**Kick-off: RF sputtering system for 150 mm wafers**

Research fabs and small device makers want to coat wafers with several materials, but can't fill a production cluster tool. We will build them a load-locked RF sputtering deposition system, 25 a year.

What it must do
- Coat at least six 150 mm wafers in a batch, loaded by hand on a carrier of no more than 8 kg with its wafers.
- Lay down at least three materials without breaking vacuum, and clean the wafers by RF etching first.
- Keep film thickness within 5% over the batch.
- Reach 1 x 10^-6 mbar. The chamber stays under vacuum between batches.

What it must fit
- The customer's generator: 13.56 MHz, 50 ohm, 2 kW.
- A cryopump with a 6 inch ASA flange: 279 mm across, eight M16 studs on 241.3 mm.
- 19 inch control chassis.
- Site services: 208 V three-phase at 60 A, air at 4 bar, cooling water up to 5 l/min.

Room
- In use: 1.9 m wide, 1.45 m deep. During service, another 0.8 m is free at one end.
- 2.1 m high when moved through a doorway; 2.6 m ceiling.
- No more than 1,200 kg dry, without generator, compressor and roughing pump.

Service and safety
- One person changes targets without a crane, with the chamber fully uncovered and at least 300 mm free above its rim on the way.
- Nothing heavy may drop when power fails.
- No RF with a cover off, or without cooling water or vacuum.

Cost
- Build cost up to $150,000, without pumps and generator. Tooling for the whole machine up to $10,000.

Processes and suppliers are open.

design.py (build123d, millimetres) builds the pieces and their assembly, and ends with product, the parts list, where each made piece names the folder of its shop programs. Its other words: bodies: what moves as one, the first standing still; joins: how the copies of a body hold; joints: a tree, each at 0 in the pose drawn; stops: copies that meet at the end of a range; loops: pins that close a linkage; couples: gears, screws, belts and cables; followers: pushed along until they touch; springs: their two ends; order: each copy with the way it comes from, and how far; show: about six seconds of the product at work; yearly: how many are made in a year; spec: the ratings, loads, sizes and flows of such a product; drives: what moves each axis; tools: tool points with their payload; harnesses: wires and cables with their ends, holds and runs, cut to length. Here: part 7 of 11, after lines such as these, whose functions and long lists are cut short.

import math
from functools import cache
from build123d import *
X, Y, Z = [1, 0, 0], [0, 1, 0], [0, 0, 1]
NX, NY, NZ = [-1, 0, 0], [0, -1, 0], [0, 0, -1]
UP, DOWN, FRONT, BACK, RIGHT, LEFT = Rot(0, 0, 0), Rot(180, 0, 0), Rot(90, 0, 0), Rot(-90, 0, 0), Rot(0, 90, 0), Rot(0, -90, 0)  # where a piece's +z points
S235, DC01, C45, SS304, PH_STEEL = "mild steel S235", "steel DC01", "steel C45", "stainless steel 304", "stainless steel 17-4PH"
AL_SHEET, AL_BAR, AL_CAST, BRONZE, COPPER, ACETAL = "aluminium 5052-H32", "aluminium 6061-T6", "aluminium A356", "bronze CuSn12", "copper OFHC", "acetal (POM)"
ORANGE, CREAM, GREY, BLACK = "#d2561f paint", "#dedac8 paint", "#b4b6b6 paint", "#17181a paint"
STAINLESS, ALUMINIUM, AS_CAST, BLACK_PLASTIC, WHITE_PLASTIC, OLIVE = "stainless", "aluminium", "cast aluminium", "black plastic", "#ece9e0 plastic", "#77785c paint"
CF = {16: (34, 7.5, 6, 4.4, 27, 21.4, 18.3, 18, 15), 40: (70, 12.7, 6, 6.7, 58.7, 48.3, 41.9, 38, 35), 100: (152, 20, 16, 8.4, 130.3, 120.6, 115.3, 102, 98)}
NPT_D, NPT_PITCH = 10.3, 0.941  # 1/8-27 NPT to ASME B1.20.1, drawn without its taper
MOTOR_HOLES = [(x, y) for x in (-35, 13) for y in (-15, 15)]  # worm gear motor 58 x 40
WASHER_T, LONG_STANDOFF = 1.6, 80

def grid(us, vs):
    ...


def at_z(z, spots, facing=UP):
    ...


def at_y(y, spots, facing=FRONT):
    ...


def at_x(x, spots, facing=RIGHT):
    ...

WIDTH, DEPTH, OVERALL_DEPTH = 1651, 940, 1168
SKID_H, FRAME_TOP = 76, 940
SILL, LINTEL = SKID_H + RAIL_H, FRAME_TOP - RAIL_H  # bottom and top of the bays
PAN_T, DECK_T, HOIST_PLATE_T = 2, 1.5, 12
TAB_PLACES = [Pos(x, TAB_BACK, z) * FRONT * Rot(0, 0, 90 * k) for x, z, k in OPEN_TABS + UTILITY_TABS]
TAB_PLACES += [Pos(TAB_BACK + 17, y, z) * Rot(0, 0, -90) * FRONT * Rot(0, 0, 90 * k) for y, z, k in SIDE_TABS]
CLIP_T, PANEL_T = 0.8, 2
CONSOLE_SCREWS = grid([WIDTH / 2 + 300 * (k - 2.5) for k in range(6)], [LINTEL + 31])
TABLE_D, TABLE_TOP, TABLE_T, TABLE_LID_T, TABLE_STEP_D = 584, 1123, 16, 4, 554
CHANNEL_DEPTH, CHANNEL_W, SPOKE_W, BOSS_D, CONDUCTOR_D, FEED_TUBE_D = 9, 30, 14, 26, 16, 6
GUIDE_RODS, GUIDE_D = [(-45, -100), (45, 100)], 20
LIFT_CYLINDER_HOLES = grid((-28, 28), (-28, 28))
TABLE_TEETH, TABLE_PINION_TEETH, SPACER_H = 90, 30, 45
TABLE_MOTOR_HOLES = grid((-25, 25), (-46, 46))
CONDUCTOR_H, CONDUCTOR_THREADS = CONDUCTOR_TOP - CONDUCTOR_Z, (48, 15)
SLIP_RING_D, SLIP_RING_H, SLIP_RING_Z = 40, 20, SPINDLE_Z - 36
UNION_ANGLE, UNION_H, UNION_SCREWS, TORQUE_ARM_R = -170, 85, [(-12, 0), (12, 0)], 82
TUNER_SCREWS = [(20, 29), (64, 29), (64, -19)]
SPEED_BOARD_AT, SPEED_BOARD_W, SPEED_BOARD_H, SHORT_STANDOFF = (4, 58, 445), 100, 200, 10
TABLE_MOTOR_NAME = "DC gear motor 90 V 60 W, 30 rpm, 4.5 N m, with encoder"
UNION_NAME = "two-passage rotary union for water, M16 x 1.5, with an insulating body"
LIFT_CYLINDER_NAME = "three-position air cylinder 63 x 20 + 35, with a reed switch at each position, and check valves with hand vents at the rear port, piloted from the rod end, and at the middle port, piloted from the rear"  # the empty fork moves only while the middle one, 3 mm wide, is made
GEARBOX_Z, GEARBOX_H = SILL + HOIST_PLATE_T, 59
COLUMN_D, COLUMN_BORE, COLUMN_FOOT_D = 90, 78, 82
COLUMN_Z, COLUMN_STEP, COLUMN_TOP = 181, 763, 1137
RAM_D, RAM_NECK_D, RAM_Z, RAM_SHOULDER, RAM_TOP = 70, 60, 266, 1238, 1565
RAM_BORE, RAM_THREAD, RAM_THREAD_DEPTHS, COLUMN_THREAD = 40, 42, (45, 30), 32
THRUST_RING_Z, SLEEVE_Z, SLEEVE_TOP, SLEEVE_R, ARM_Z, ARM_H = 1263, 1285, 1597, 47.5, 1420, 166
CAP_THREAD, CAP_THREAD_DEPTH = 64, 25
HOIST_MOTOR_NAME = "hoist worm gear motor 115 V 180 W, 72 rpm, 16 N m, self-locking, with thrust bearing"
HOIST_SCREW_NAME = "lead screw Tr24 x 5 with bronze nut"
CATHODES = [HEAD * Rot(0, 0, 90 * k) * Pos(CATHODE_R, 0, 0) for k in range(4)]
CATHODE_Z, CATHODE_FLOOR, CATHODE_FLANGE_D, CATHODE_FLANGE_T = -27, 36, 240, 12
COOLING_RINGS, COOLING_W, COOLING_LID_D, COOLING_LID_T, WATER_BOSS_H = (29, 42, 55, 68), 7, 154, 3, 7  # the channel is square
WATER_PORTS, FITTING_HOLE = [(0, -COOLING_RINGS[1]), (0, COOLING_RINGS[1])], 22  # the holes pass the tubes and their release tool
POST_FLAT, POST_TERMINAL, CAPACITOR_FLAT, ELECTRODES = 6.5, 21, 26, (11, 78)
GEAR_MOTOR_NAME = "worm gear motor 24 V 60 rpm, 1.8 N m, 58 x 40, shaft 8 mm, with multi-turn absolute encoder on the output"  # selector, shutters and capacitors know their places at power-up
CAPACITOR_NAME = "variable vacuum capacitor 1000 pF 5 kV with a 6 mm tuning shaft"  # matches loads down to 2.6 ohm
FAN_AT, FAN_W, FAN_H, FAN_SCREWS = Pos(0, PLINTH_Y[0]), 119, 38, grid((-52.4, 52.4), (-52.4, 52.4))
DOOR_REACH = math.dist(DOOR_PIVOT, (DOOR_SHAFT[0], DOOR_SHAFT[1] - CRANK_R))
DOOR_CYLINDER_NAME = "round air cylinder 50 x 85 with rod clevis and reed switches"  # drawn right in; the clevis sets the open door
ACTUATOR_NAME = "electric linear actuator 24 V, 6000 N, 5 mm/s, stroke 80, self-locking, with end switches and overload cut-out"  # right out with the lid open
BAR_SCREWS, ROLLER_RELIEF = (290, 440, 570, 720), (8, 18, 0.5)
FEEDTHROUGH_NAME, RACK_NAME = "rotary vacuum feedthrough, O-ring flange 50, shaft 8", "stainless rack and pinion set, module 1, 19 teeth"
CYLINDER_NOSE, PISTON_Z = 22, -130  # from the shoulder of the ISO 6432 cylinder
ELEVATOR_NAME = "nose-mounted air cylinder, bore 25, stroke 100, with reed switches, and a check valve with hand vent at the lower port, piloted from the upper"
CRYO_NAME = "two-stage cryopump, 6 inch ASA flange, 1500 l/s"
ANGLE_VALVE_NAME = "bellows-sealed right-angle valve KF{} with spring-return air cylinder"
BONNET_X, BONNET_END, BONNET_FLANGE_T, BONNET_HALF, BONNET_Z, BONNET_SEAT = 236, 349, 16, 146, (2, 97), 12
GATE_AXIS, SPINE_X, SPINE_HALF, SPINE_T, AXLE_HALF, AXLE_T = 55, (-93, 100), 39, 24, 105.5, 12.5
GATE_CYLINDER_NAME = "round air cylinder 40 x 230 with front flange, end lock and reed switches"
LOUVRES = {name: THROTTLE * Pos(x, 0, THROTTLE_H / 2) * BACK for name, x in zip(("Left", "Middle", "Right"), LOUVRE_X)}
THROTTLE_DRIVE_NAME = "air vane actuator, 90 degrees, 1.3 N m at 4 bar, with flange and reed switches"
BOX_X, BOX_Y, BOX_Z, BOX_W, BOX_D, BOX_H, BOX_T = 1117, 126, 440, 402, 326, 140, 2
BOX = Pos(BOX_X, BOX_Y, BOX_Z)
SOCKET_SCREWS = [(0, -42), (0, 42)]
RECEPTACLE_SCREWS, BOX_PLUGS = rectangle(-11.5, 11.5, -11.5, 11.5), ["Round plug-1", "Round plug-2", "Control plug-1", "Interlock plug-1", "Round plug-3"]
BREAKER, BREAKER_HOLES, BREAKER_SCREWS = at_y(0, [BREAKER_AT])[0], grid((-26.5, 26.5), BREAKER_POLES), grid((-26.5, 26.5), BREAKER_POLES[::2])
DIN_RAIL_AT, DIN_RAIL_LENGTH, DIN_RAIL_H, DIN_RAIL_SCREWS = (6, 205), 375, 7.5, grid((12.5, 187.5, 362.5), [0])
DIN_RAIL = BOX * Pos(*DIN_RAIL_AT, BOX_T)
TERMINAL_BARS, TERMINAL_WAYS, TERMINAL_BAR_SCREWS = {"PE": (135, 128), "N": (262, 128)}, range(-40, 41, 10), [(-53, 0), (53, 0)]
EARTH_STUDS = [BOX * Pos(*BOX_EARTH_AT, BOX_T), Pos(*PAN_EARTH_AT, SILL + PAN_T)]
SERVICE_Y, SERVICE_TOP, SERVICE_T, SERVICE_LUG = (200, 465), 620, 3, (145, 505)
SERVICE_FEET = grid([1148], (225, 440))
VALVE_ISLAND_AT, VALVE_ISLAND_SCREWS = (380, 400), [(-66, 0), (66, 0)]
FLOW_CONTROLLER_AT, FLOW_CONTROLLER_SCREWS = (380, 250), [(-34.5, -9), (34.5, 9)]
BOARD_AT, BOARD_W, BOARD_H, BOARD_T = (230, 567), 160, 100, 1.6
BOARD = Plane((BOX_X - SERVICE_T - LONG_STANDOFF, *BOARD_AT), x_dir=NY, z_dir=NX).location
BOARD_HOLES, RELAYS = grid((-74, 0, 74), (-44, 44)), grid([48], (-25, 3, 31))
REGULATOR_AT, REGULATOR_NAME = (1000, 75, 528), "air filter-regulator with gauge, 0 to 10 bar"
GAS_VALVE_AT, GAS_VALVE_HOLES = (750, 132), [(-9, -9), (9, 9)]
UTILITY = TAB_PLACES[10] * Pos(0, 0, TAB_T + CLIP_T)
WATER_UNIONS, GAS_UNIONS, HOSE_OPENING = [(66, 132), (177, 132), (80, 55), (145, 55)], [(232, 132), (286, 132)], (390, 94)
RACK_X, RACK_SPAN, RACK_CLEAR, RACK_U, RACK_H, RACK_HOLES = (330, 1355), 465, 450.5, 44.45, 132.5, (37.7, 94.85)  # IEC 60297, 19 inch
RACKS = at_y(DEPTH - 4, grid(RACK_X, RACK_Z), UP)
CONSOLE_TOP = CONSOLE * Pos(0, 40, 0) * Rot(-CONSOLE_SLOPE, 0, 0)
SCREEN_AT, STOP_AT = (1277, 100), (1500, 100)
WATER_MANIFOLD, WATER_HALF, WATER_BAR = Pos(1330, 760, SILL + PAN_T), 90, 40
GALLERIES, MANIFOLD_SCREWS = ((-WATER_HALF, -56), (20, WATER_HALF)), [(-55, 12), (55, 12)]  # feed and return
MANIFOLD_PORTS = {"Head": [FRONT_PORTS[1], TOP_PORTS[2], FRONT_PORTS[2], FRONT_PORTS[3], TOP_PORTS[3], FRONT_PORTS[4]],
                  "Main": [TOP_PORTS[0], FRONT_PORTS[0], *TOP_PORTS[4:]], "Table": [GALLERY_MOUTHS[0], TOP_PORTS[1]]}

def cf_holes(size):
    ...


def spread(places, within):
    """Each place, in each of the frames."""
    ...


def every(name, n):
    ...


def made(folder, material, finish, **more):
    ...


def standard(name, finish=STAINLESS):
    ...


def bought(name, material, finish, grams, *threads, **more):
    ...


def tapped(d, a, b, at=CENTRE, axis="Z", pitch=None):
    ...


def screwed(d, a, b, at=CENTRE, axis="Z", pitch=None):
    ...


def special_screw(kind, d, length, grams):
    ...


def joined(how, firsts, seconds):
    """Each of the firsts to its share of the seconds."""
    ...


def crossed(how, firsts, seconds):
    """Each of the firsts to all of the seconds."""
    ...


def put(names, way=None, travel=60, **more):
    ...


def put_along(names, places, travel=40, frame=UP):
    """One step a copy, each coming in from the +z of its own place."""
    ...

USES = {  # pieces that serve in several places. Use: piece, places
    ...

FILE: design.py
    "Breaker screw": ("Pan screw M3x8", spread(at_z(0, BREAKER_SCREWS), [BOX * BREAKER])),
    "DIN rail screw": ("Pan screw M4x8", spread(at_z(1, DIN_RAIL_SCREWS), [DIN_RAIL])),
    "Terminal bar screw": ("Pan screw M4x8", spread(at_z(3, TERMINAL_BAR_SCREWS), spread(at_z(BOX_T, TERMINAL_BARS.values()), [BOX]))),
    "Earth stud": ("Hex bolt M6x25", spread([Pos(0, 0, -BOX_T) * DOWN], EARTH_STUDS)),
    "Earth nut": ("Flange lock nut M6", EARTH_STUDS),
    "Service plate screw": ("Pan screw M4x8", at_z(SILL + PAN_T + SERVICE_T, SERVICE_FEET)),
    "Valve island screw": ("Cap screw M4x16", spread(at_x(-12, VALVE_ISLAND_SCREWS, LEFT), [Pos(BOX_X - SERVICE_T, *VALVE_ISLAND_AT)])),
    "Flow controller screw": ("Pan screw M4x8", spread(at_x(0, FLOW_CONTROLLER_SCREWS), [Pos(BOX_X, *FLOW_CONTROLLER_AT)])),
    "Gas valve screw": ("Pan screw M4x8", spread(at_z(FRAME_TOP, GAS_VALVE_HOLES, DOWN), [Pos(*GAS_VALVE_AT)])),
    "Board screw": ("Pan screw M4x8", spread(at_z(BOARD_T, BOARD_HOLES), [BOARD])),
    "Board standoff": ("Long standoff", spread(at_z(-LONG_STANDOFF, BOARD_HOLES), [BOARD])),

    "Union nut": ("Thin nut M16x1.5", spread(at_z(0, WATER_UNIONS + GAS_UNIONS, DOWN), [UTILITY])),
    "Rack mounting screw": ("Pan screw M6x12", spread(at_y(3, grid((-RACK_SPAN / 2, RACK_SPAN / 2), RACK_HOLES), BACK), RACKS)),
    "Console screw": ("Pan screw M6x12", at_y(DEPTH + PANEL_T, CONSOLE_SCREWS, BACK)),
    "Emergency stop nut": ("Panel nut", [CONSOLE_TOP * Pos(*STOP_AT, -PANEL_T) * DOWN]),
    "Water manifold screw": ("Pan screw M4x8", spread(at_z(-PAN_T, MANIFOLD_SCREWS, DOWN), [WATER_MANIFOLD])),
    "Cathode fitting": ("Cathode water fitting", spread(at_z(CATHODE_Z + WATER_BOSS_H, WATER_PORTS), CATHODES)),
    **{f"{name} fitting": ("Cathode water fitting", spread(ports, [WATER_MANIFOLD])) for name, ports in MANIFOLD_PORTS.items()},
}


def places_of(piece):
    return [place for name, places in USES.values() if name == piece for place in places]


def used(use):
    """The copies that serve this use."""
    piece = USES[use][0]
    serves = [other for other, (name, places) in USES.items() if name == piece for _ in places]
    return [f"{piece}-{k}" for k, other in enumerate(serves, 1) if other == use]


def nth(use, k):
    return used(use)[k - 1]


def louvre_copies(k, louvre):
    name = list(LOUVRES)[k - 1]
    return [f"Louvre shaft-{k}", louvre, f"Louvre crank-{k}", *used(f"{name} louvre screw"), *used(f"{name} crank screw"), *used(f"{name} crank pin")]


PIECES = {
    "Corner post": made("corner_post", S235, ORANGE),
    "Post cap": made("post_cap", S235, ORANGE),
    "Bottom rail": made("bottom_rail", S235, ORANGE),
    "Near top rail": made("near_top_rail", S235, ORANGE),
    "Far top rail": made("far_top_rail", S235, ORANGE),
    "Side rail": made("side_rail", S235, ORANGE),
    "Lock side rail": made("lock_side_rail", S235, ORANGE),
    "Floor rail": made("floor_rail", S235, ORANGE),
    "Lock cross rail": made("lock_cross_rail", S235, ORANGE),
    "Bay post": made("bay_post", S235, ORANGE),
    "Waist rail": made("waist_rail", S235, ORANGE),
    "Tie bar": made("tie_bar", S235, ORANGE),
    "Bearer": made("bearer", S235, ORANGE),
    "Crush sleeve": made("crush_sleeve", S235, ORANGE),
    "Corner brace": made("corner_brace", S235, ORANGE),
    "Skid bar": made("skid_bar", S235, ORANGE),
    "Base rib": made("base_rib", S235, ORANGE),
    "Floor channel": made("floor_channel", S235, ORANGE),
    "Hoist plate": made("hoist_plate", S235, ORANGE),
    "Hoist steady": made("hoist_steady", S235, ORANGE),
    "Left floor pan": made("left_floor_pan", S235, ORANGE),
    "Right floor pan": made("right_floor_pan", S235, ORANGE),
    "Panel tab": made("panel_tab", S235, ORANGE),
    "Clip nut": bought("U clip nut M6", "spring steel", "zinc steel", 6, tapped(6, 0, -6)),
    "Side panel": made("side_panel", DC01, ORANGE),
    "Deck": made("deck", SS304, STAINLESS),
    "Edge bushing": bought("snap-in insulating bushing, bore 84", "PA6", BLACK_PLASTIC, 58),
    "Deck grommet": bought("snap-in nylon grommet for a 27.8 hole, bore 22.2", "PA6", BLACK_PLASTIC, 2),
    "Base plate": made("base_plate", SS304, STAINLESS, threads=tapped(12, 0, 20, GUIDE_RODS)),
    "Service stub": made("service_stub", SS304, STAINLESS),
    "Cold trap": made("cold_trap", SS304, STAINLESS),
    "Trap sleeve": made("trap_sleeve", SS304, STAINLESS),
    "Lower ring": made("lower_ring", SS304, STAINLESS),
    "Upper ring": made("upper_ring", SS304, STAINLESS),
    "Wall seal": bought("FKM O-ring 690 x 7", "rubber FKM", "black rubber", 155),
    "Chamber shell": made("chamber_shell", SS304, STAINLESS),
    "Wall shield": made("wall_shield", SS304, "grey steel"),
    "Tunnel plate": made("tunnel_plate", SS304, STAINLESS),
    "Near tunnel cheek": made("near_tunnel_cheek", SS304, STAINLESS),
    "Far tunnel cheek": made("far_tunnel_cheek", SS304, STAINLESS),
    "CF100 nipple": made("cf100_nipple", SS304, STAINLESS),
    "CF100 gasket": bought("CF100 flat FKM gasket", "rubber FKM", "black rubber", 11),
    "Reducer flange": made("reducer_flange", SS304, STAINLESS),
    "Viewport flange": bought("zero-length glass viewport on a CF100 flange", SS304, STAINLESS, 1550),
    "Viewport window": bought("zero-length glass viewport on a CF100 flange", "glass", "clear", 100),
    "CF40 gasket": bought("CF40 copper gasket", "copper", "copper", 13),
    "CF40 blank": bought("blank flange CF40", SS304, STAINLESS, 350),
    "Table": made("table", SS304, STAINLESS),
    "Channel lid": made("channel_lid", SS304, STAINLESS),
    "Table boss": made("table_boss", SS304, STAINLESS, threads=tapped(CONDUCTOR_D, -9, TABLE_LID_T, pitch=1.5)),
    "Table feed tube": made("table_feed_tube", SS304, STAINLESS),
    "Pallet": made("pallet", "molybdenum", "grey steel"),
    "Wafer": bought("silicon wafer 150", "crystal silicon", "#4a4f63 paint", 27, prop=True),
    "Table insulator": made("table_insulator", "ceramic Al2O3", "#f1eee4 plastic"),
    "Spindle hub": made("spindle_hub", SS304, STAINLESS),
    "Table shield": made("table_shield", SS304, STAINLESS),
    "Spindle": made("spindle", SS304, STAINLESS),
    "Conductor sleeve": made("conductor_sleeve", "PEEK", "#b9a98c plastic"),
    "Table conductor": made("table_conductor", "copper", "copper", threads=screwed(CONDUCTOR_D, 0, CONDUCTOR_THREADS[0], pitch=1.5) + screwed(CONDUCTOR_D, CONDUCTOR_H, CONDUCTOR_H - CONDUCTOR_THREADS[1], pitch=1.5)),
    "Slip ring": made("slip_ring", "brass C360", "silver", threads=tapped(CONDUCTOR_D, 0, SLIP_RING_H, pitch=1.5)),
    "Table brush": made("table_brush", "phosphor bronze", "silver", flexible=True),
    "Table tuner": bought("preset RF matching module 13.56 MHz 1 kW, 50 ohm to a 900 pF electrode, with N plug and two output straps", "aluminium", ALUMINIUM, 850, tapped(4, 0, 10, TUNER_SCREWS, "X")),
    "Rotary union rotor": bought(UNION_NAME, SS304, STAINLESS, 90, tapped(16, 12, 0, pitch=1.5)),
    "Rotary union body": bought(UNION_NAME, "PEEK", "#b9a98c plastic", 190, tapped(4, -UNION_H, 10 - UNION_H, UNION_SCREWS)),
    "Torque arm": made("torque_arm", ACETAL, WHITE_PLASTIC),
    "Spindle housing": made("spindle_housing", SS304, STAINLESS),
    "Spindle bearing outer": standard("BEARING 6008"),
    "Spindle bearing inner": standard("BEARING 6008"),
    "Spindle seal": bought("rotary vacuum seal 50 x 68 x 8, PTFE lip in an FKM-covered case, for vacuum to 10 bar", "rubber FKM", "black rubber", 28),
    "Table bellows": made("table_bellows", "stainless steel 316L", STAINLESS),
    "Lift plate": made("lift_plate", AL_BAR, ALUMINIUM),
    "Gear guard": made("gear_guard", AL_SHEET, ALUMINIUM),
    "Union shield": made("union_shield", AL_BAR, ALUMINIUM),
    "Earth ring": bought("RF contact finger ring 61 x 40 x 20, silver-plated", "phosphor bronze", "silver", 18, flexible=True),
    "Guide bush": made("guide_bush", BRONZE, "bronze"),
    "Guide rod": made("guide_rod", SS304, STAINLESS, threads=screwed(12, 15, 3)),
    "Stop sleeve": made("stop_sleeve", AL_BAR, ALUMINIUM),
    "Tie plate": made("tie_plate", S235, "zinc steel"),
    "Board hanger": made("board_hanger", DC01, "zinc steel"),
    "Short standoff": bought("hexagon standoff M4 x 10, male-female", "brass", "nickel", 4, screwed(4, -6, 0), tapped(4, SHORT_STANDOFF, 2)),
    "Speed board": made("speed_board", "FR4", "#174a34 plastic"),
    "Lift cylinder body": bought(LIFT_CYLINDER_NAME, "aluminium", ALUMINIUM, 1500, tapped(8, 0, -22, LIFT_CYLINDER_HOLES)),
    "Lift cylinder rod": bought(LIFT_CYLINDER_NAME, "steel", "chrome", 520, tapped(10, 0, -28)),
    "Table gear": made("table_gear", C45, "blackened steel"),
    "Table pinion": made("table_pinion", C45, "blackened steel"),
    "Table motor case": bought(TABLE_MOTOR_NAME, "steel", BLACK, 4300, tapped(6, 0, -14, TABLE_MOTOR_HOLES)),
    "Table motor shaft": bought(TABLE_MOTOR_NAME, "steel", "bright steel", 70),
    "Table motor spacer": bought("hexagon standoff M6 x 45, male-female", "steel", "zinc steel", 42, screwed(6, -8, 0), tapped(6, SPACER_H, SPACER_H - 12)),
    "Hoist motor case": bought(HOIST_MOTOR_NAME, "cast iron", "#33383b paint", 17000, tapped(COLUMN_FOOT_D, GEARBOX_H, COLUMN_Z - GEARBOX_Z, pitch=2)),
    "Hoist motor shaft": bought(HOIST_MOTOR_NAME, "steel", "bright steel", 250),
    "Hoist screw": bought(HOIST_SCREW_NAME, C45, "bright steel", 2300),
    "Hoist nut": bought(HOIST_SCREW_NAME, BRONZE, "bronze", 550, screwed(42, 40, 0, pitch=2)),
    "Lower column": made("lower_column", S235, ORANGE, threads=screwed(COLUMN_FOOT_D, 0, COLUMN_THREAD, pitch=2)),
    "Column lock ring": made("column_lock_ring", S235, ORANGE, threads=tapped(COLUMN_FOOT_D, 0, 10, pitch=2)),
    "Upper column": made("upper_column", S235, ORANGE),
    "Ram bush": made("ram_bush", BRONZE, "bronze"),
    "Ram key": made("ram_key", BRONZE, "bronze"),
    "Ram": made("ram", C45, "chrome", threads=tapped(RAM_THREAD, 0, RAM_THREAD_DEPTHS[0], pitch=2) + tapped(RAM_THREAD, RAM_TOP - RAM_Z, RAM_TOP - RAM_Z - RAM_THREAD_DEPTHS[1], pitch=2)),
    "Ram collar": made("ram_collar", C45, "blackened steel"),
    "Thrust ring": made("thrust_ring", C45, "chrome"),
    "Hoist sleeve": made("hoist_sleeve", S235, CREAM, threads=tapped(CAP_THREAD, SLEEVE_TOP - SLEEVE_Z, SLEEVE_TOP - SLEEVE_Z - CAP_THREAD_DEPTH, pitch=2)),
    "Index finger": made("index_finger", C45, CREAM),
    "Latch switch": bought("sealed plunger microswitch 250 V 3 A, with lead", "PA6", BLACK_PLASTIC, 8),
    "Latch bracket": made("latch_bracket", S235, CREAM),
    "Latch spring": made("latch_spring", SS304, STAINLESS),
    "Hoist block": made("hoist_block", S235, CREAM),
    "Ram cap": made("ram_cap", C45, "chrome", threads=screwed(CAP_THREAD, -22, -3, pitch=2)),
    "Arm plate": made("arm_plate", S235, CREAM),
    "Arm web": made("arm_web", S235, CREAM),
    "Arm foot": made("arm_foot", S235, CREAM),
    "Hoist limit switch": bought("enclosed roller-plunger limit switch 250 V 5 A", "zinc", "#8d8f8a paint", 190),
    "Top plate": made("top_plate", SS304, STAINLESS),
    "Cathode body": made("cathode_body", SS304, STAINLESS),
    "Magnet yoke": made("magnet_yoke", S235, "nickel"),
    "Centre magnet": bought("NdFeB disc magnet 60 x 16, epoxy coated", "magnet NdFeB", BLACK, 340),
    "Ring magnet": bought("NdFeB ring magnet 150 x 130 x 16, epoxy coated", "magnet NdFeB", BLACK, 530),
    "Backing plate": made("backing_plate", COPPER, "nickel"),
    "Cooling lid": made("cooling_lid", COPPER, "nickel"),
    "Target": made("target", COPPER, "copper"),
    "Cathode water fitting": bought("push-in fitting M12 x 1.5 for 8 tube", "brass", "nickel", 24, screwed(12, -9, 0, pitch=1.5)),
    "Cathode insulator": made("cathode_insulator", "PTFE", WHITE_PLASTIC),
    "Cathode clamp ring": made("cathode_clamp_ring", ACETAL, WHITE_PLASTIC),
    "Dark space shield": made("dark_space_shield", SS304, "grey steel"),
    "Divider shield": made("divider_shield", SS304, "grey steel"),
    "Aperture mask": made("aperture_mask", SS304, "grey steel"),
    "Long standoff": bought("vented hexagon standoff M4 x 80, male-female", SS304, STAINLESS, 33, screwed(4, -6, 0), tapped(4, LONG_STANDOFF, LONG_STANDOFF - 12)),
    "Shutter housing": made("shutter_housing", SS304, STAINLESS),
    "Shutter bearing outer": standard("BEARING 6805"),
    "Shutter bearing inner": standard("BEARING 6805"),
    "Shutter tube": made("shutter_tube", SS304, STAINLESS),
    "Vane shaft bush": bought("PEEK plain bush 12 x 16 x 12", "PEEK", "#b9a98c plastic", 2),
    "Disc shutter": made("disc_shutter", SS304, "grey steel"),
    "Vane shaft": made("vane_shaft", SS304, STAINLESS),
    "Vane shutter": made("vane_shutter", SS304, "grey steel"),
    "Shutter gear": made("shutter_gear", "brass C360", "brass"),
    "Shutter pinion": made("shutter_pinion", C45, "blackened steel"),
    "Shutter motor plate": made("shutter_motor_plate", AL_SHEET, ALUMINIUM),
    "Shutter standoff": bought("hexagon standoff M5 x 100, male-female", "aluminium", ALUMINIUM, 23, screwed(5, -8, 0), tapped(5, 100, 88)),
    "Gear motor case": bought(GEAR_MOTOR_NAME, "zinc", "grey steel", 350, tapped(4, 0, -6, MOTOR_HOLES)),
    "Network deck": made("network_deck", AL_SHEET, ALUMINIUM),
    "Network standoff": bought("hexagon standoff M6 x 203, male-female", "aluminium", ALUMINIUM, 68, screwed(6, -8, 0), tapped(6, 203, 191)),
    "Insulating plinth": made("insulating_plinth", "PTFE", WHITE_PLASTIC),
    "Vacuum capacitor": bought(CAPACITOR_NAME, "copper and ceramic", "silver", 760, tapped(6, 0, 13), tapped(4, -CAPACITOR_FLAT, 10 - CAPACITOR_FLAT, grid([0], ELECTRODES), "Y")),
    "Motor bridge": made("motor_bridge", AL_SHEET, ALUMINIUM),
    "Coil post": made("coil_post", "brass C360", "silver"),
    "Series coil": made("series_coil", "copper", "silver"),
    "Tank strap": made("tank_strap", "copper", "silver"),
    "Return strap": made("return_strap", "copper", "silver"),
    "Selector strap": made("selector_strap", "copper", "silver"),
    "Cathode strap": made("cathode_strap", "copper", "silver"),
    "Fan": bought("axial fan 119 x 119 x 38, 24 V 6 W, 180 m3/h, with M4 inserts", "PBT-GF30", BLACK_PLASTIC, 290, tapped(4, -10, 0, FAN_SCREWS)),
    "Detector board": made("detector_board", "FR4", "#1f6b3a plastic"),
    "DC filter": bought("RF blocking filter 13.56 MHz for 1 kV 10 A DC, with a 1000:1 monitor output", "aluminium", ALUMINIUM, 420),
    "Contact disc": made("contact_disc", "phenolic laminate", "#7a4a2a plastic"),
    "Contact stud": made("contact_stud", "brass C360", "silver"),
    "Selector rotor": made("selector_rotor", "PEEK", "#b9a98c plastic"),
    "Selector wiper": made("selector_wiper", "phosphor bronze", "silver", flexible=True),
    "Drum": made("drum", DC01, CREAM),
    "Access panel": made("access_panel", DC01, CREAM),
    "Panel switch": bought("plunger interlock switch 250 V 5 A, positive opening", "PA6", BLACK_PLASTIC, 30),
    "Switch shelf": made("switch_shelf", DC01, CREAM),
    "Drum lid": made("drum_lid", DC01, CREAM),
    "Cowl": made("cowl", DC01, CREAM),
    "Cowl roof": made("cowl_roof", DC01, CREAM),
    "Cowl floor": made("cowl_floor", DC01, CREAM),
    "Connector panel": made("connector_panel", DC01, CREAM),
    "Earth strip": made("earth_strip", SS304, "grey steel"),
    "D25 socket": bought("D-sub socket, 25 pins", "steel", "#6f6654 paint", 12),
    "D9 socket": bought("D-sub socket, 9 pins", "steel", "#6f6654 paint", 6),
    "D25 plug": bought("D-sub plug with hood, 25 pins", "ABS", BLACK_PLASTIC, 30),
    "D9 plug": bought("D-sub plug with hood, 9 pins", "ABS", BLACK_PLASTIC, 16),
    "Head union": bought("bulkhead union M12 x 1 for 8 tube", "brass", "#5b4636 paint", 28, screwed(12, -18, 0, pitch=1)),
    "Cowl socket": bought("circular plastic panel socket M22, 9 pins", "PA6", BLACK_PLASTIC, 20, screwed(22, -18, 0, pitch=1.5)),
    "DC connector": bought("angled high-voltage connector M22, 1 kV 20 A", "PA6", "#1f3a33 plastic", 110, screwed(22, -18, 0, pitch=1.5)),
    "RF socket": bought("N bulkhead jack with its cable plug, 50 ohm", "brass", "nickel", 70, screwed(16, -18, 0, pitch=1.5)),
    "Bias meter case": bought("DC bias voltmeter 0 to 2 kV, cased", "aluminium", "#3a3c3f paint", 410),
    "Port flange": made("port_flange", SS304, STAINLESS),
    "Door seal": bought("FKM O-ring 425 x 3, 60 Shore A", "rubber FKM", "black rubber", 18),
    "Lock flange": made("lock_flange", SS304, STAINLESS),
    "Lock flange seal": bought("FKM O-ring 512 x 4", "rubber FKM", "black rubber", 37),
    "Near lock wall": made("near_lock_wall", SS304, STAINLESS),
    "Far lock wall": made("far_lock_wall", SS304, STAINLESS),
    "Lock end wall": made("lock_end_wall", SS304, STAINLESS),
    "Lock floor": made("lock_floor", SS304, STAINLESS),
    "Lock roof": made("lock_roof", SS304, STAINLESS),
    "Lock collar": made("lock_collar", SS304, STAINLESS),
    "Lock lid seal": bought("FKM O-ring 800 x 5", "rubber FKM", "black rubber", 90),
    "Lock leg": made("lock_leg", SS304, STAINLESS),
    "Leg shim": bought("laminated shim washer 24 x 8.4 x 4, peeled to fit", SS304, STAINLESS, 6),
    "Lock pump tube": made("lock_pump_tube", SS304, STAINLESS),
    "Gauge boss": made("gauge_boss", SS304, STAINLESS),
    "Thermocouple gauge": bought("thermocouple vacuum gauge tube, 1/8 NPT", "steel", "grey steel", 45, screwed(NPT_D, -9, 0, pitch=NPT_PITCH)),
    "CF100 blank": bought("blank flange CF100", SS304, STAINLESS, 2600),
    "CF40 nipple": made("cf40_nipple", SS304, STAINLESS),
    "Lock roughing stub": made("lock_roughing_stub", SS304, STAINLESS),
    "Lock lid": made("lock_lid", AL_BAR, ALUMINIUM),
    "Lid arm": made("lid_arm", AL_SHEET, ALUMINIUM),
    "Lid arm cheek": made("lid_arm_cheek", AL_SHEET, ALUMINIUM),
    "Lid cleat": made("lid_cleat", AL_SHEET, ALUMINIUM),
    "Lid cleat screw": bought("shoulder screw 8 x 8, M6", SS304, STAINLESS, 10, screwed(6, -8, -19)),
    "Actuator lug": made("actuator_lug", AL_SHEET, ALUMINIUM),
    "Lid hinge bush": bought("wrapped bronze plain bush 10 x 12 x 5", "bronze", "bronze", 1.5),
    "Actuator rod screw": bought("hexagon head shoulder bolt 10 x 40, M8", "steel", "blackened steel", 38, screwed(8, -40, -51)),
    "Hinge gusset": made("hinge_gusset", SS304, STAINLESS),
    "Lid hinge screw": bought("shoulder screw 10 x 6, M8", SS304, STAINLESS, 17, screwed(8, -6, -16)),
    "Lid upright": made("lid_upright", SS304, STAINLESS),
    "Actuator pivot screw": bought("shoulder screw 10 x 80, M8", "steel", "blackened steel", 62, screwed(8, -80, -90)),
    "Upright foot": made("upright_foot", SS304, STAINLESS),
    "Cylinder bracket": made("cylinder_bracket", SS304, STAINLESS),
    "Lid actuator housing": bought(ACTUATOR_NAME, "steel", "#8a7c55 paint", 2720),
    "Lid actuator rod": bought(ACTUATOR_NAME, "steel", "blackened steel", 480),
    "Switch clip": made("switch_clip", SS304, STAINLESS),
    "Lid switch": bought("tilt switch 24 V 0.5 A, potted, with lead", "ABS", BLACK_PLASTIC, 12),
    "Isolation door": made("isolation_door", SS304, STAINLESS),
    "Door hinge screw": bought("shoulder screw 8 x 30, M6", SS304, STAINLESS, 19, screwed(6, -30, -41)),
    "Door hinge block": made("door_hinge_block", "bronze CuAl10", "bronze"),
    "Door lever": made("door_lever", PH_STEEL, STAINLESS),
    "Toggle eccentric": made("toggle_eccentric", "bronze CuAl10", "bronze"),
    "Door shaft": made("door_shaft", SS304, STAINLESS),
    "Shaft flange": made("shaft_flange", SS304, STAINLESS),
    "Shaft bush": bought("PEEK plain bush 16 x 20 x 8", "PEEK", "#b9a98c plastic", 1),
    "Door crank": made("door_crank", SS304, STAINLESS),
    "Door cylinder barrel": bought(DOOR_CYLINDER_NAME, SS304, STAINLESS, 950),
    "Door cylinder rod": bought(DOOR_CYLINDER_NAME, SS304, STAINLESS, 480, tapped(6, 5.2, 11, [(0, DOOR_REACH)], "Y")),
    "Clevis screw": bought("low-head shoulder screw 8 x 16, M6", SS304, STAINLESS, 11, screwed(6, -16, -22)),
    "Carriage fork": made("carriage_fork", SS304, STAINLESS),
    "Carriage bar": made("carriage_bar", SS304, STAINLESS),
    "Pallet pin": made("pallet_pin", SS304, STAINLESS),
    "Carriage magnet": bought("SmCo block magnet 60 x 30 x 6, nickel plated, two countersunk holes", "SmCo", "nickel", 88),
    "Carriage roller": bought("stainless ball bearing 625 with PFPE vacuum grease", "stainless steel 440C", STAINLESS, 5),
    "Guide pad": made("guide_pad", "PEEK", "#b9a98c plastic"),
    "Carriage rack": bought(RACK_NAME, SS304, STAINLESS, 340, tapped(4, 0, -6, grid(BAR_SCREWS, [0]))),
    "Lock track": made("lock_track", SS304, STAINLESS),
    "Chamber track": made("chamber_track", SS304, STAINLESS),
    "Lock track stud": made("lock_track_stud", SS304, STAINLESS),
    "Chamber track stud": made("chamber_track_stud", SS304, STAINLESS),
    "Feedthrough boss": made("feedthrough_boss", SS304, STAINLESS),
    "Feedthrough housing": bought(FEEDTHROUGH_NAME, SS304, STAINLESS, 170),
    "Outer chain": bought("roller chain 04C-1, simplex, 65 pitches", "steel", "grey steel", 58),
    "Inner chain": bought("stainless roller chain 04C-1, simplex, with PFPE vacuum grease, 183 pitches", SS304, STAINLESS, 162),
    "Chain shoe": made("chain_shoe", "PEEK", "#b9a98c plastic"),
    "Shaft coupling": bought("rigid shaft coupling 8 x 18 x 25", "steel", "blackened steel", 38, tapped(4, 9, 3, [(0, 5), (0, 20)], "Y")),
    "Carriage motor plate": made("carriage_motor_plate", AL_SHEET, ALUMINIUM),
    "Carriage motor standoff": bought("hexagon standoff M5 x 67, male-female", "aluminium", ALUMINIUM, 16, screwed(5, -6, 0), tapped(5, 67, 55)),
    "Sensor bar": made("sensor_bar", SS304, STAINLESS),
    "Carriage sensor": bought("two-wire magnetic proximity sensor 24 V, range 90 mm, in aluminium block", "aluminium", ALUMINIUM, 16),
    "Elevator housing": made("elevator_housing", SS304, STAINLESS),
    "Elevator shaft": made("elevator_shaft", SS304, STAINLESS),
    "Elevator platform": made("elevator_platform", AL_BAR, ALUMINIUM),
    "Elevator cylinder body": bought(ELEVATOR_NAME, SS304, STAINLESS, 213, screwed(22, 0, 22, pitch=1.5)),
    "Elevator cylinder rod": bought(ELEVATOR_NAME, SS304, "chrome", 137, screwed(10, CYLINDER_NOSE + 2, 2 * CYLINDER_NOSE, pitch=1.25)),
    "Chain cover": made("chain_cover", SS304, STAINLESS),
    "Motor cover": made("motor_cover", SS304, STAINLESS),
    "Cover keeper": made("cover_keeper", AL_SHEET, ALUMINIUM),
    "Gate valve body": made("gate_valve_body", AL_CAST, AS_CAST),
    "Gate bonnet": made("gate_bonnet", AL_CAST, AS_CAST),
    "Bonnet seal": bought("FKM O-ring 200 x 4", "rubber FKM", "black rubber", 15),
    "Valve gate": made("valve_gate", AL_BAR, ALUMINIUM),
    "Track ring": made("track_ring", PH_STEEL, STAINLESS),
    "Gate track": made("gate_track", PH_STEEL, STAINLESS),
    "Gate carriage": made("gate_carriage", PH_STEEL, STAINLESS, threads=tapped(12, SPINE_X[1], SPINE_X[1] - 24, [(0, GATE_AXIS)], "X", 1.25)),
    "Gate spring": made("gate_spring", SS304, STAINLESS),
    "Gate cylinder body": bought(GATE_CYLINDER_NAME, "aluminium", ALUMINIUM, 620),
    "Gate cylinder rod": bought(GATE_CYLINDER_NAME, SS304, "chrome", 540, screwed(12, SPINE_X[1] - BONNET_END, SPINE_X[1] - BONNET_END - 22, axis="X", pitch=1.25)),
    "Throttle body": made("throttle_body", AL_CAST, AS_CAST),
    "Louvre shaft": made("louvre_shaft", SS304, STAINLESS),
    "Side louvre": made("side_louvre", SS304, STAINLESS),
    "Middle louvre": made("middle_louvre", SS304, STAINLESS),
    "Louvre crank": made("louvre_crank", SS304, STAINLESS),
    "Louvre link": made("louvre_link", SS304, STAINLESS),
    "Throttle drive case": bought(THROTTLE_DRIVE_NAME, "aluminium", ALUMINIUM, 230),
    "Throttle drive shaft": bought(THROTTLE_DRIVE_NAME, "steel", "bright steel", 25),
    "Cryopump vessel": bought(CRYO_NAME, SS304, STAINLESS, 13960),
    "Cold head": bought(CRYO_NAME, "aluminium", OLIVE, 7000),
    "Pump stud": standard("ROD M16x150", "blackened steel"),
    "Roughing manifold": made("roughing_manifold", SS304, STAINLESS),
    "KF40 flange": made("kf40_flange", SS304, STAINLESS),
    "CF16 nipple": made("cf16_nipple", SS304, STAINLESS),
    "CF16 gasket": bought("CF16 copper gasket", "copper", "copper", 3),
    "CF16 blank": bought("blank flange CF16", SS304, STAINLESS, 45),
    "Roughing valve": bought(ANGLE_VALVE_NAME.format(40), SS304, STAINLESS, 1150),
    "Valve poppet": bought(ANGLE_VALVE_NAME.format(40), SS304, STAINLESS, 150),
    "Service valve": bought("bellows-sealed right-angle valve KF16 to 8 tube, air operated", SS304, STAINLESS, 380),
    "Ion gauge": bought("vacuum gauge KF16, hot ion and Pirani, 24 V", SS304, "grey steel", 420),
    "KF16 ring": bought("centering ring KF16, stainless with FKM O-ring", "rubber FKM", "black rubber", 5),  # each KF ring is one piece with its steel carrier
    "KF16 clamp": bought("two-piece bolted clamp for KF16 flanges", "aluminium", ALUMINIUM, 20),
    "KF40 ring": bought("centering ring KF40, stainless with FKM O-ring", "rubber FKM", "black rubber", 11),
    "KF40 clamp": bought("two-piece bolted clamp for KF40 flanges", "aluminium", ALUMINIUM, 35),
    "KF50 ring": bought("centering ring KF50, stainless with FKM O-ring", "rubber FKM", "black rubber", 15),
    "KF50 clamp": bought("hinged wing-nut clamp for KF50 flanges", "aluminium", ALUMINIUM, 49),
    "KF50 clamp jaw": bought("hinged wing-nut clamp for KF50 flanges", "aluminium", ALUMINIUM, 49),
    "KF50 blank": bought("blank flange KF50", "aluminium", ALUMINIUM, 60),
    "Weld elbow": bought("butt-weld tube elbow 38 x 1.5, 90 degrees", SS304, STAINLESS, 158),
    "Leak port tee": bought("vacuum tee 38 x 1.5 with two weld ends and a tapped CF40 flange", SS304, STAINLESS, 440, tapped(6, 0, CF[40][1], cf_holes(40))),
    "Roughing pipe": made("roughing_pipe", SS304, STAINLESS),
    "Regeneration stub": made("regeneration_stub", SS304, STAINLESS),
    "Tube union": bought("compression union for 16 tube", SS304, STAINLESS, 130),
    "Copper line": made("copper_line", "copper", "copper"),
    "Regeneration valve": bought("air-operated bellows valve with compression ends", SS304, STAINLESS, 380),
    "Regeneration valve actuator": bought("air-operated bellows valve with compression ends", "aluminium", "#c4761c paint", 220),
    "Regeneration tube": made("regeneration_tube", SS304, STAINLESS),
    "Rubber sleeve": bought("gum rubber vacuum hose 38 x 62, 104 long", "rubber NR", "#74392c rubber", 200),
    "Hose clamp": bought("worm drive hose clip 50 to 70", SS304, STAINLESS, 28),
    "Branch pipe": made("branch_pipe", SS304, STAINLESS),
    "Pump tee": made("pump_tee", SS304, STAINLESS),
    "Lock hose": bought("wire-reinforced vacuum hose 51 with one KF40 end", "rubber NBR", "black rubber", 620),
    "Lock hose end": bought("wire-reinforced vacuum hose 51 with one KF40 end", SS304, STAINLESS, 170),
    "Power box": made("power_box", AL_SHEET, ALUMINIUM),
    "Power box end": made("power_box_end", AL_SHEET, ALUMINIUM),
    "Power box lid": made("power_box_lid", DC01, BLACK),
    "Box bracket": made("box_bracket", AL_SHEET, ALUMINIUM),
    "Twist-lock socket": bought("twist-lock receptacle 250 V 20 A", "PA6", BLACK_PLASTIC, 110, tapped(3, -BOX_T, -BOX_T - 3, SOCKET_SCREWS)),
    "Generator socket": bought("twist-lock receptacle 250 V 50 A", "PA6", BLACK_PLASTIC, 240, tapped(3, -BOX_T, -BOX_T - 3, SOCKET_SCREWS)),
    "Duplex outlet": bought("duplex receptacle 125 V 15 A", "PA6", "#2a2322 plastic", 60, tapped(3, -BOX_T, -BOX_T - 3, SOCKET_SCREWS)),
    "Mains plug": bought("straight-blade plug 125 V 15 A", "PA6", "#e6e0c4 plastic", 55),
    "Round socket": bought("circular square-flange receptacle with an earth pin, shell 14", "aluminium", OLIVE, 24, tapped(3, -BOX_T - 3, -BOX_T, RECEPTACLE_SCREWS), screwed(22, 5, 18, pitch=1.5)),
    "Control plug": bought("circular plug with heavy back shell, shell 14", "aluminium", OLIVE, 70, tapped(22, 7, 18, pitch=1.5)),
    "Interlock plug": bought("circular plastic plug, shell 14", "PA6", BLACK_PLASTIC, 22, tapped(22, 7, 18, pitch=1.5)),
    "Interlock socket": bought("midget flanged receptacle, 4 pins", "bakelite", BLACK_PLASTIC, 26),
    "Round plug": bought("circular cable plug, shell 14", "aluminium", OLIVE, 45, tapped(22, 7, 18, pitch=1.5)),
    "DIN rail": bought("top-hat rail TS35 x 7.5, 375 long", "steel", "zinc steel", 110),
    "Main breaker": bought("panel-mounted magnetic circuit breaker and main switch, 3-pole 60 A, 240 V", "bakelite", BLACK_PLASTIC, 330, tapped(3, -BOX_T - 7, -BOX_T, BREAKER_HOLES)),
    "Mains terminal block": bought("shrouded mains terminal block, 3-pole 76 A, 16 mm2, for TS35 rail", "PA6", "#8f9496 plastic", 150),
    "Feeder breaker": bought("circuit breaker 2-pole 20 A, 240 V, for TS35 rail", "PA6", WHITE_PLASTIC, 240),
    "Branch breaker": bought("circuit breaker 1-pole 10 A, 120 V, for TS35 rail", "PA6", WHITE_PLASTIC, 120),
    "Main contactor": bought("modular contactor 3-pole 63 A, coil 24 V 5 W", "PA6", "#c9cbcb plastic", 390),
    "Control supply": bought("power supply 120 V to 24 V 36 W, class II, for TS35 rail", "PC", "#55595c plastic", 120),
    "Comb busbar": bought("insulated three-phase push-in busbar, 9 poles, 16 mm2, 80 A", "PVC", "#c9cbcb plastic", 85),
    "Terminal bar": bought("shrouded brass terminal bar, 9 ways of 16 mm2, 80 A", "PA6", "#8f9496 plastic", 60),
    "Service plate": made("service_plate", AL_SHEET, ALUMINIUM),
    "Valve island": bought("solenoid valve island, four 5/2 valves, and six twin 3/2 valves that vent when off, 24 V 1 W a coil", "aluminium", "grey steel", 1300),
    "Flow controller": bought("argon mass flow controller 200 sccm, 24 V", "stainless steel 316L", "grey steel", 800, tapped(4, 0, -6, FLOW_CONTROLLER_SCREWS, "X")),
    "Gas inlet valve": bought("air-operated diaphragm valve 1/4, normally shut", "stainless steel 316L", STAINLESS, 300, tapped(4, 0, 8, GAS_VALVE_HOLES)),
    "Interlock board": made("interlock_board", "FR4", "#1f6b3a plastic"),
    "Relay": bought("plug-in relay 24 V 0.9 W, 4 changeover 3 A, with board socket", "PC", "#b9a48c plastic", 42),
    "Air inlet lug": made("air_inlet_lug", S235, ORANGE),
    "Air nipple": bought("brass long nipple M10 x 1, 108 long", "brass", "brass", 45, screwed(10, 0, 9, pitch=1), screwed(10, 108, 99, pitch=1)),
    "Air elbow": bought("brass tube elbow M10 x 1 for 8 tube", "brass", "brass", 35, screwed(10, -8, 0, axis="X", pitch=1)),
    "Regulator body": bought(REGULATOR_NAME, "zinc", BLACK, 320, tapped(10, 22, 12, axis="X", pitch=1)),
    "Regulator dial": bought(REGULATOR_NAME, "ABS", WHITE_PLASTIC, 3),
    "Utility panel": made("utility_panel", DC01, CREAM),
    "Water union": bought("brass bulkhead hose coupling M16 x 1.5", "brass", "brass", 75, screwed(16, -18, 0, pitch=1.5)),
    "Gas union": bought("push-in bulkhead union M16 x 1.5 for 8 tube", ACETAL, WHITE_PLASTIC, 14, screwed(16, -18, 0, pitch=1.5)),
    "Tube splitter": bought("push-in Y with stem, for 8 tube", ACETAL, WHITE_PLASTIC, 9),
    "Drive chassis": bought("19 inch chassis, 24 V 240 W supply and motor controls", "steel", GREY, 9000),
    "Gauge chassis": bought("19 inch vacuum gauge and gas flow controller, 115 V 60 W", "steel", "#3a3c3f paint", 6000),
    "Tuning chassis": bought("19 inch matching network controller, 115 V 60 W", "steel", GREY, 6000),
    "Sequencer chassis": bought("19 inch programmable sequencer with two motor outputs, 115 V 250 W", "steel", "#3a3c3f paint", 7000),
    "Console": made("console", DC01, CREAM),
    "Console end": made("console_end", DC01, CREAM),
    "Touch panel": bought("touch panel 7 inch, cut-out 197 x 141, 24 V", "ABS", BLACK_PLASTIC, 780),
    "Emergency stop": bought("emergency stop button 22 mm, 40 mm head, twist release, 2 NC", "PA6", "red plastic", 56, screwed(22, -13, 0, pitch=1.5)),
    "Tie mount": bought("self-adhesive cable tie mount 16 x 16", "PA6", WHITE_PLASTIC, 1),
    "Water manifold": made("water_manifold", "brass C360", "brass"),
    "Flow switch": bought("thermal flow switch M12 x 1.5 for water, 24 V 60 mA, three-wire, PNP output 250 mA, on with flow", SS304, STAINLESS, 140, screwed(12, -9, 0, pitch=1.5)),
    "Bellows flange": made("bellows_flange", SS304, STAINLESS),
    "Cap screw M4x16": standard("ISO4762 M4x16"),
    "Cap screw M10x40": standard("ISO4762 M10x40"),
    "Capacitor shaft": bought(CAPACITOR_NAME, "steel", "bright steel", 12),
    "Carriage pinion": bought(RACK_NAME, SS304, STAINLESS, 32, tapped(4, 8.5, 3, [(0, -10)], "Y")),
    "Door link": made("door_link", PH_STEEL, STAINLESS),
    "Pivot bush": bought("wrapped bronze plain bush 8 x 10 x 5, dry running", "bronze", "bronze", 1.2),
    "Dowel pin 5x26": bought("hardened stainless dowel pin 5 m6 x 26 to ISO 8734", "stainless steel 420", STAINLESS, 4),
    "Feedthrough shaft": bought(FEEDTHROUGH_NAME, SS304, STAINLESS, 45),
    "Gear motor shaft": bought(GEAR_MOTOR_NAME, "steel", "bright steel", 18),
    "Hex bolt M6x25": standard("ISO4017 M6x25"),
    "Hex bolt M8x50": standard("ISO4017 M8x50"),
    "Hex bolt M10x20 with thread lock": standard("ISO4017 M10x20"),
    "Insulating coupling": made("insulating_coupling", ACETAL, WHITE_PLASTIC),
    "Link screw": bought("low-head shoulder screw 8 x 6, M6", SS304, STAINLESS, 7, screwed(6, -6, -12)),
    "Flange lock nut M6": bought("serrated flange lock nut M6 to DIN 6923", SS304, STAINLESS, 3.5, tapped(6, 0, 6)),
    "Nut M8": standard("ISO4032 M8"),
    "Nut M16": standard("ISO4032 M16"),
    "O-ring 11.5x2.5": standard("ORING 11.5x2.5", "black rubber"),
    "O-ring 15.5x2.5": standard("ORING 15.5x2.5", "black rubber"),
    "O-ring 28.5x3": standard("ORING 28.5x3", "black rubber"),
    "O-ring 60x3": standard("ORING 60x3", "black rubber"),
    "O-ring 80x4": standard("ORING 80x4", "black rubber"),
    "O-ring 190x3": standard("ORING 190x3", "black rubber"),
    "O-ring 205x5": standard("ORING 205x5", "black rubber"),
    "O-ring 220x4": standard("ORING 220x4", "black rubber"),
    "O-ring 240x5": standard("ORING 240x5", "black rubber"),
    "Pan screw M3x8": standard("ISO7045 M3x8"),
    "Pan screw M4x8": standard("ISO7045 M4x8"),
    "Pan screw M5x12": standard("ISO7045 M5x12"),
    "Pan screw M6x12": standard("ISO7045 M6x12"),
    "Panel nut": bought("panel nut M22 x 1.5", "brass", "nickel", 10, tapped(22, 0, 5, pitch=1.5)),
    "Set screw M4x6": standard("ISO4026 M4x6"),
    "Set screw M5x8": standard("ISO4026 M5x8"),
    "Set screw M8x45": standard("ISO4026 M8x45", "blackened steel"),
    "Sprocket": bought("stainless sprocket 04C-1, 15 teeth, bore 8", SS304, STAINLESS, 38, tapped(4, 9.5, 3, [(0, -9)], "Y")),
    "Track roller": bought("stainless needle bearing track roller NATR5, 5 x 16 x 12, 3 kN static, with PFPE vacuum grease", "stainless steel 440C", STAINLESS, 14),
    "Vented cap screw M5x18": special_screw("vented socket cap screw", 5, 18, 4),
    "Vented cap screw M8x35": special_screw("vented socket cap screw", 8, 35, 18),
    "Vented countersunk screw M4x10": special_screw("vented socket countersunk screw", 4, 10, 1),
    "Vented pan screw M4x8": special_screw("vented cross-recessed pan head screw", 4, 8, 1.5),

    "Sems screw M6x25": special_screw("captive-washer socket cap screw", 6, 25, 9),
    "Sems screw M6x45": special_screw("captive-washer socket cap screw", 6, 45, 13),
    "Thin nut M12x1": standard("ISO4035 M12x1", "brass"),
    "Thin nut M16x1.5": standard("ISO4035 M16x1.5", "brass"),
}

BODIES = {
    "frame": [*every("Corner post", 4)],
    "table": ["Table-1", "Channel lid-1", "Table boss-1", "Pallet-1", *every("Wafer", 7), "Table insulator-1", *used("Table insulator seal"), "Spindle hub-1",
        "Table shield-1", "Spindle-1", "Conductor sleeve-1", "Table conductor-1", "Table feed tube-1", *used("Draw nut"), "Slip ring-1", "Rotary union rotor-1",
        *every("Spindle bearing inner", 2), "Table gear-1", *used("Table gear screw")],
    "table lift": ["Rotary union body-1", "Torque arm-1", *used("Union screw"), *used("Torque arm screw"), "Spindle housing-1", *every("Spindle bearing outer", 2),
        *every("Spindle seal", 2), *used("Lower bellows flange"), *used("Lower bellows seal"), *used("Lower bellows screw"), "Lift plate-1", *used("Housing screw"),
        *every("Guide bush", 2), "Lift cylinder rod-1", *used("Lift rod screw"), "Table motor case-1", *used("Table motor post"),
        *used("Table motor screw"), *every("Table brush", 2), *used("Brush screw"), "Table tuner-1", *used("Tuner screw"),
        "Gear guard-1", *used("Guard screw"), "Panel switch-5", *used("Guard switch screw"), "Union shield-1", "Earth ring-1"],
    "table motor": ["Table pinion-1", *used("Table pinion screw"), "Table motor shaft-1"],
    "hoist screw": ["Hoist motor shaft-1", "Hoist screw-1", *used("Hoist screw pin")],
    "ram": ["Hoist nut-1", "Ram-1", "Ram collar-1", *used("Collar pin"), "Thrust ring-1"],
    "swing latch": ["Index finger-1"],
    "head": ["Hoist sleeve-1", "Latch bracket-1", "Latch spring-1", *used("Latch pin"), "Hoist block-1",
        *used("Jack screw"), *used("Jack nut"), "Ram cap-1", *every("Arm plate", 2), *used("Arm bolt"), "Arm web-1", "Arm foot-1", *used("Arm foot bolt"),
        "Top plate-1", *every("Cathode body", 4), *every("Magnet yoke", 4), *every("Centre magnet", 4), *every("Ring magnet", 4), *every("Backing plate", 4),
        *every("Cooling lid", 4), *used("Backing seal"), *used("Backing screw"), *every("Target", 4), *used("Cathode fitting"), *every("Cathode insulator", 4),
        *used("Cathode seal"), *every("Cathode clamp ring", 4), *used("Clamp ring screw"), *every("Dark space shield", 4), *used("Shield screw"),
        *every("Divider shield", 4), *used("Divider screw"), "Aperture mask-1", *used("Mask standoff"), *used("Mask screw"), "Shutter housing-1",
        *used("Shutter housing seal"), *used("Shutter tube seal"), *used("Shutter housing screw"), *every("Shutter bearing outer", 2), "Shutter motor plate-1",
        *every("Shutter standoff", 3), *used("Shutter plate screw"), *every("Gear motor case", 5), *used("Head motor screw"), "Network deck-1",
        *every("Network standoff", 4), *used("Network deck screw"), *every("Insulating plinth", 2), *used("Plinth screw"), *used("Plinth nut"), *used("Terminal screw"),
        *every("Vacuum capacitor", 2), "Motor bridge-1", *used("Bridge screw"), *every("Coil post", 2), "Series coil-1", "Contact disc-1",
        *every("Tank strap", 2), "Return strap-1", *used("Bridge terminal"), "Selector strap-1", *every("Cathode strap", 4), "Fan-1", *used("Fan screw"),
        "Latch switch-1", *used("Latch switch screw"), "Deck grommet-3",
        *used("Selector standoff"), *used("Selector screw"), *every("Contact stud", 6), *used("Contact nut"), "Drum-1", *every("Access panel", 3),
        *used("Access panel screw"), "Drum lid-1", *used("Drum lid screw"), "Cowl-1", "Cowl roof-1", *used("Roof screw"), "Cowl floor-1", "Connector panel-1",
        "Earth strip-1", *used("Connector panel screw"), *every("D25 socket", 5), *every("D9 socket", 2), *used("D25 screw"), *used("D9 screw"),
        *every("D25 plug", 3), *every("D9 plug", 2), *every("Head union", 7), *used("Head union nut"), *every("Cowl socket", 2), "DC connector-1",
        *used("Cowl socket nut"), *every("RF socket", 2), *used("RF socket nut"), "Bias meter case-1", *used("Bias meter screw"),
        *every("Tie mount", 3), *used("Cathode terminal"), *used("Capacitor terminal"), *used("Coil terminal"), "Detector board-1",
        *used("Detector standoff"), *used("Detector screw"), "DC filter-1", *used("Filter screw"), *every("Panel switch", 4), *used("Panel switch screw"), "Switch shelf-1"],
    "disc shutter": [*every("Shutter bearing inner", 2), "Shutter tube-1", *used("Shutter bush"), *used("Vane shaft seal"), "Disc shutter-1",
        *used("Disc shutter screw"), "Shutter gear-1", *used("Shutter gear screw")],
    "vane shutter": ["Vane shaft-1", "Vane shutter-1", *used("Vane shutter screw"), nth("Vane coupling", 1), *used("Vane coupling screw"), *used("Vane motor shaft")],
    "disc motor": ["Shutter pinion-1", *used("Shutter pinion screw"), *used("Disc motor shaft")],
    "selector": [*used("Selector motor shaft"), "Selector rotor-1", *used("Selector rotor screw"), "Selector wiper-1", *used("Wiper screw")],
    "tune": [*used("Tune motor shaft"), *used("Tune capacitor shaft"), *used("Tune coupling"), *used("Tune coupling screw")],
    "load": [*used("Load motor shaft"), *used("Load capacitor shaft"), *used("Load coupling"), *used("Load coupling screw")],
    "lid": ["Lock lid-1", "Lid arm-1", *every("Lid arm cheek", 2), *every("Lid cleat", 4), *every("Lid cleat screw", 8), *every("Actuator lug", 2), *every("Lid hinge bush", 2),
        "Actuator rod screw-1", *used("Actuator rod nut"), "Switch clip-1", "Lid switch-1", *used("Switch clip screw")],
    "lid actuator": ["Lid actuator housing-1"],
    "lid rod": ["Lid actuator rod-1"],
    "door": ["Isolation door-1", *every("Door hinge screw", 2), *used("Door link screw")],
    "near link": [*used("Near door link"), *used("Near link bush")],
    "far link": [*used("Far door link"), *used("Far link bush")],
    "door shaft": [*every("Door lever", 2), *used("Lever pin"), *every("Toggle eccentric", 2), *used("Pinch screw"), "Door shaft-1", "Door crank-1", *used("Crank screw"), *used("Crank pin"), *used("Crank bush")],
    "door cylinder": ["Door cylinder barrel-1"],
    "door rod": ["Door cylinder rod-1", "Clevis screw-1"],
    "carriage": ["Carriage fork-1", *every("Carriage bar", 2), *used("Rack screw"), *used("Carriage bar screw"), *used("Fork wheel"), *used("Roller screw"),
        "Carriage rack-1", *every("Pallet pin", 4), *every("Guide pad", 6), "Carriage magnet-1", *used("Magnet screw")],
    "port pinion": [*used("Port feedthrough shaft"), *used("Port pinion"), *used("Port sprocket"), *used("Port hub screw")],
    "door pinion": [*used("Door feedthrough shaft"), *used("Door pinion"), *used("Door sprocket"), *used("Door hub screw")],
    "motor pinion": [*used("Motor feedthrough shaft"), *used("Motor pinion"), *used("Motor sprocket"), *used("Motor hub screw"), nth("Pinion coupling", 1),
        nth("Carriage motor shaft", 1)],
    "elevator": ["Elevator shaft-1", "Elevator platform-1", *used("Platform screw"), "Elevator cylinder rod-1"],
    "gate carriage": ["Gate carriage-1", "Gate cylinder rod-1", *used("Gate wheel"), *used("Gate wheel screw"), *used("Cam stop screw"), "Gate spring-1"],
    "gate": ["Valve gate-1", *used("Gate seal"), *used("Cam roller"), *used("Cam pin"), *used("Spring pin")],
    "chamber roughing": ["Valve poppet-1"],
    "lock roughing": ["Valve poppet-2"],
    "left louvre": louvre_copies(1, "Side louvre-1"),
    "middle louvre": [*louvre_copies(2, "Middle louvre-1"), *used("Throttle coupling"), *used("Throttle coupling screw"), "Throttle drive shaft-1"],
    "right louvre": louvre_copies(3, "Side louvre-2"),
    "louvre link": ["Louvre link-1", *used("Louvre link bush")],
}

# ---------- Joins and order of assembly ----------

FRAME_JOINS = [  # MIG fillets
    *joined("weld", every("Post cap", 4), every("Corner post", 4)),
    *crossed("weld", ["Bottom rail-1", "Near top rail-1"], ["Corner post-1", "Corner post-3", "Bay post-1"]),
    *crossed("weld", ["Bottom rail-2", "Far top rail-1"], ["Corner post-2", "Corner post-4"] + every("Bay post", 5)[1:]),
    *crossed("weld", ["Side rail-1", "Side rail-2"], ["Corner post-1", "Corner post-2"]),
    *crossed("weld", ["Side rail-3", "Lock side rail-1", "Waist rail-1"], ["Corner post-3", "Corner post-4"]),
    *crossed("weld", every("Floor rail", 2) + every("Skid bar", 4) + ["Base rib-1", "Floor channel-1"], every("Bottom rail", 2)),
    *crossed("weld", every("Bearer", 2) + ["Lock cross rail-1", "Tie bar-1"], ["Near top rail-1", "Far top rail-1"]),
    *crossed("weld", ["Corner brace-1"], ["Side rail-1", "Bottom rail-1"]),
    *crossed("weld", ["Hoist plate-1"], ["Corner brace-1", "Bottom rail-1"]),
    *crossed("weld", ["Hoist steady-1"], ["Side rail-2", "Near top rail-1"]),
    *crossed("weld", ["Left floor pan-1"], ["Floor rail-1", "Corner post-2"]),
    *crossed("weld", ["Right floor pan-1"], ["Floor rail-2", "Side rail-3"]),
    *joined("weld", every("Panel tab", 18), 5 * ["Near top rail-1"] + 3 * ["Bottom rail-1"] + 3 * ["Bay post-1", "Corner post-3"] + 2 * ["Corner post-1"] + 2 * ["Corner post-2"]),
    *joined("weld", ["Air inlet lug-1"], ["Bay post-1"]),
    *joined("weld", every("Crush sleeve", 4), every("Bearer", 2)),
    *joined("clamp", every("Clip nut", 18), every("Panel tab", 18)),
]
FRAME_ORDER = [
    put(["Bottom rail-1"]), put(every("Floor rail", 2), Y), put(["Bottom rail-2"], Y), put(every("Corner post", 4), Z, 100), put(["Side rail-1", "Side rail-3"], NZ),
    put(["Corner brace-1"], Z), put(every("Skid bar", 4) + ["Base rib-1", "Floor channel-1"], NZ), put(["Hoist plate-1", "Left floor pan-1", "Right floor pan-1"], Z),
    put(every("Bay post", 5), Z), put(["Waist rail-1", "Lock side rail-1"], X), put(["Side rail-2"], NX), put(["Near top rail-1", "Far top rail-1"], Z),
    put(every("Bearer", 2) + ["Lock cross rail-1", "Hoist steady-1"], Z), put(every("Post cap", 4) + every("Crush sleeve", 4), Z), put(["Tie bar-1"], NZ), put(["Air inlet lug-1"], Y),
    put(every("Panel tab", 18)[:14], NY), put(every("Panel tab", 18)[14:], NX),
    *put_along(every("Clip nut", 18), [place * RIGHT for place in TAB_PLACES], 25),
]
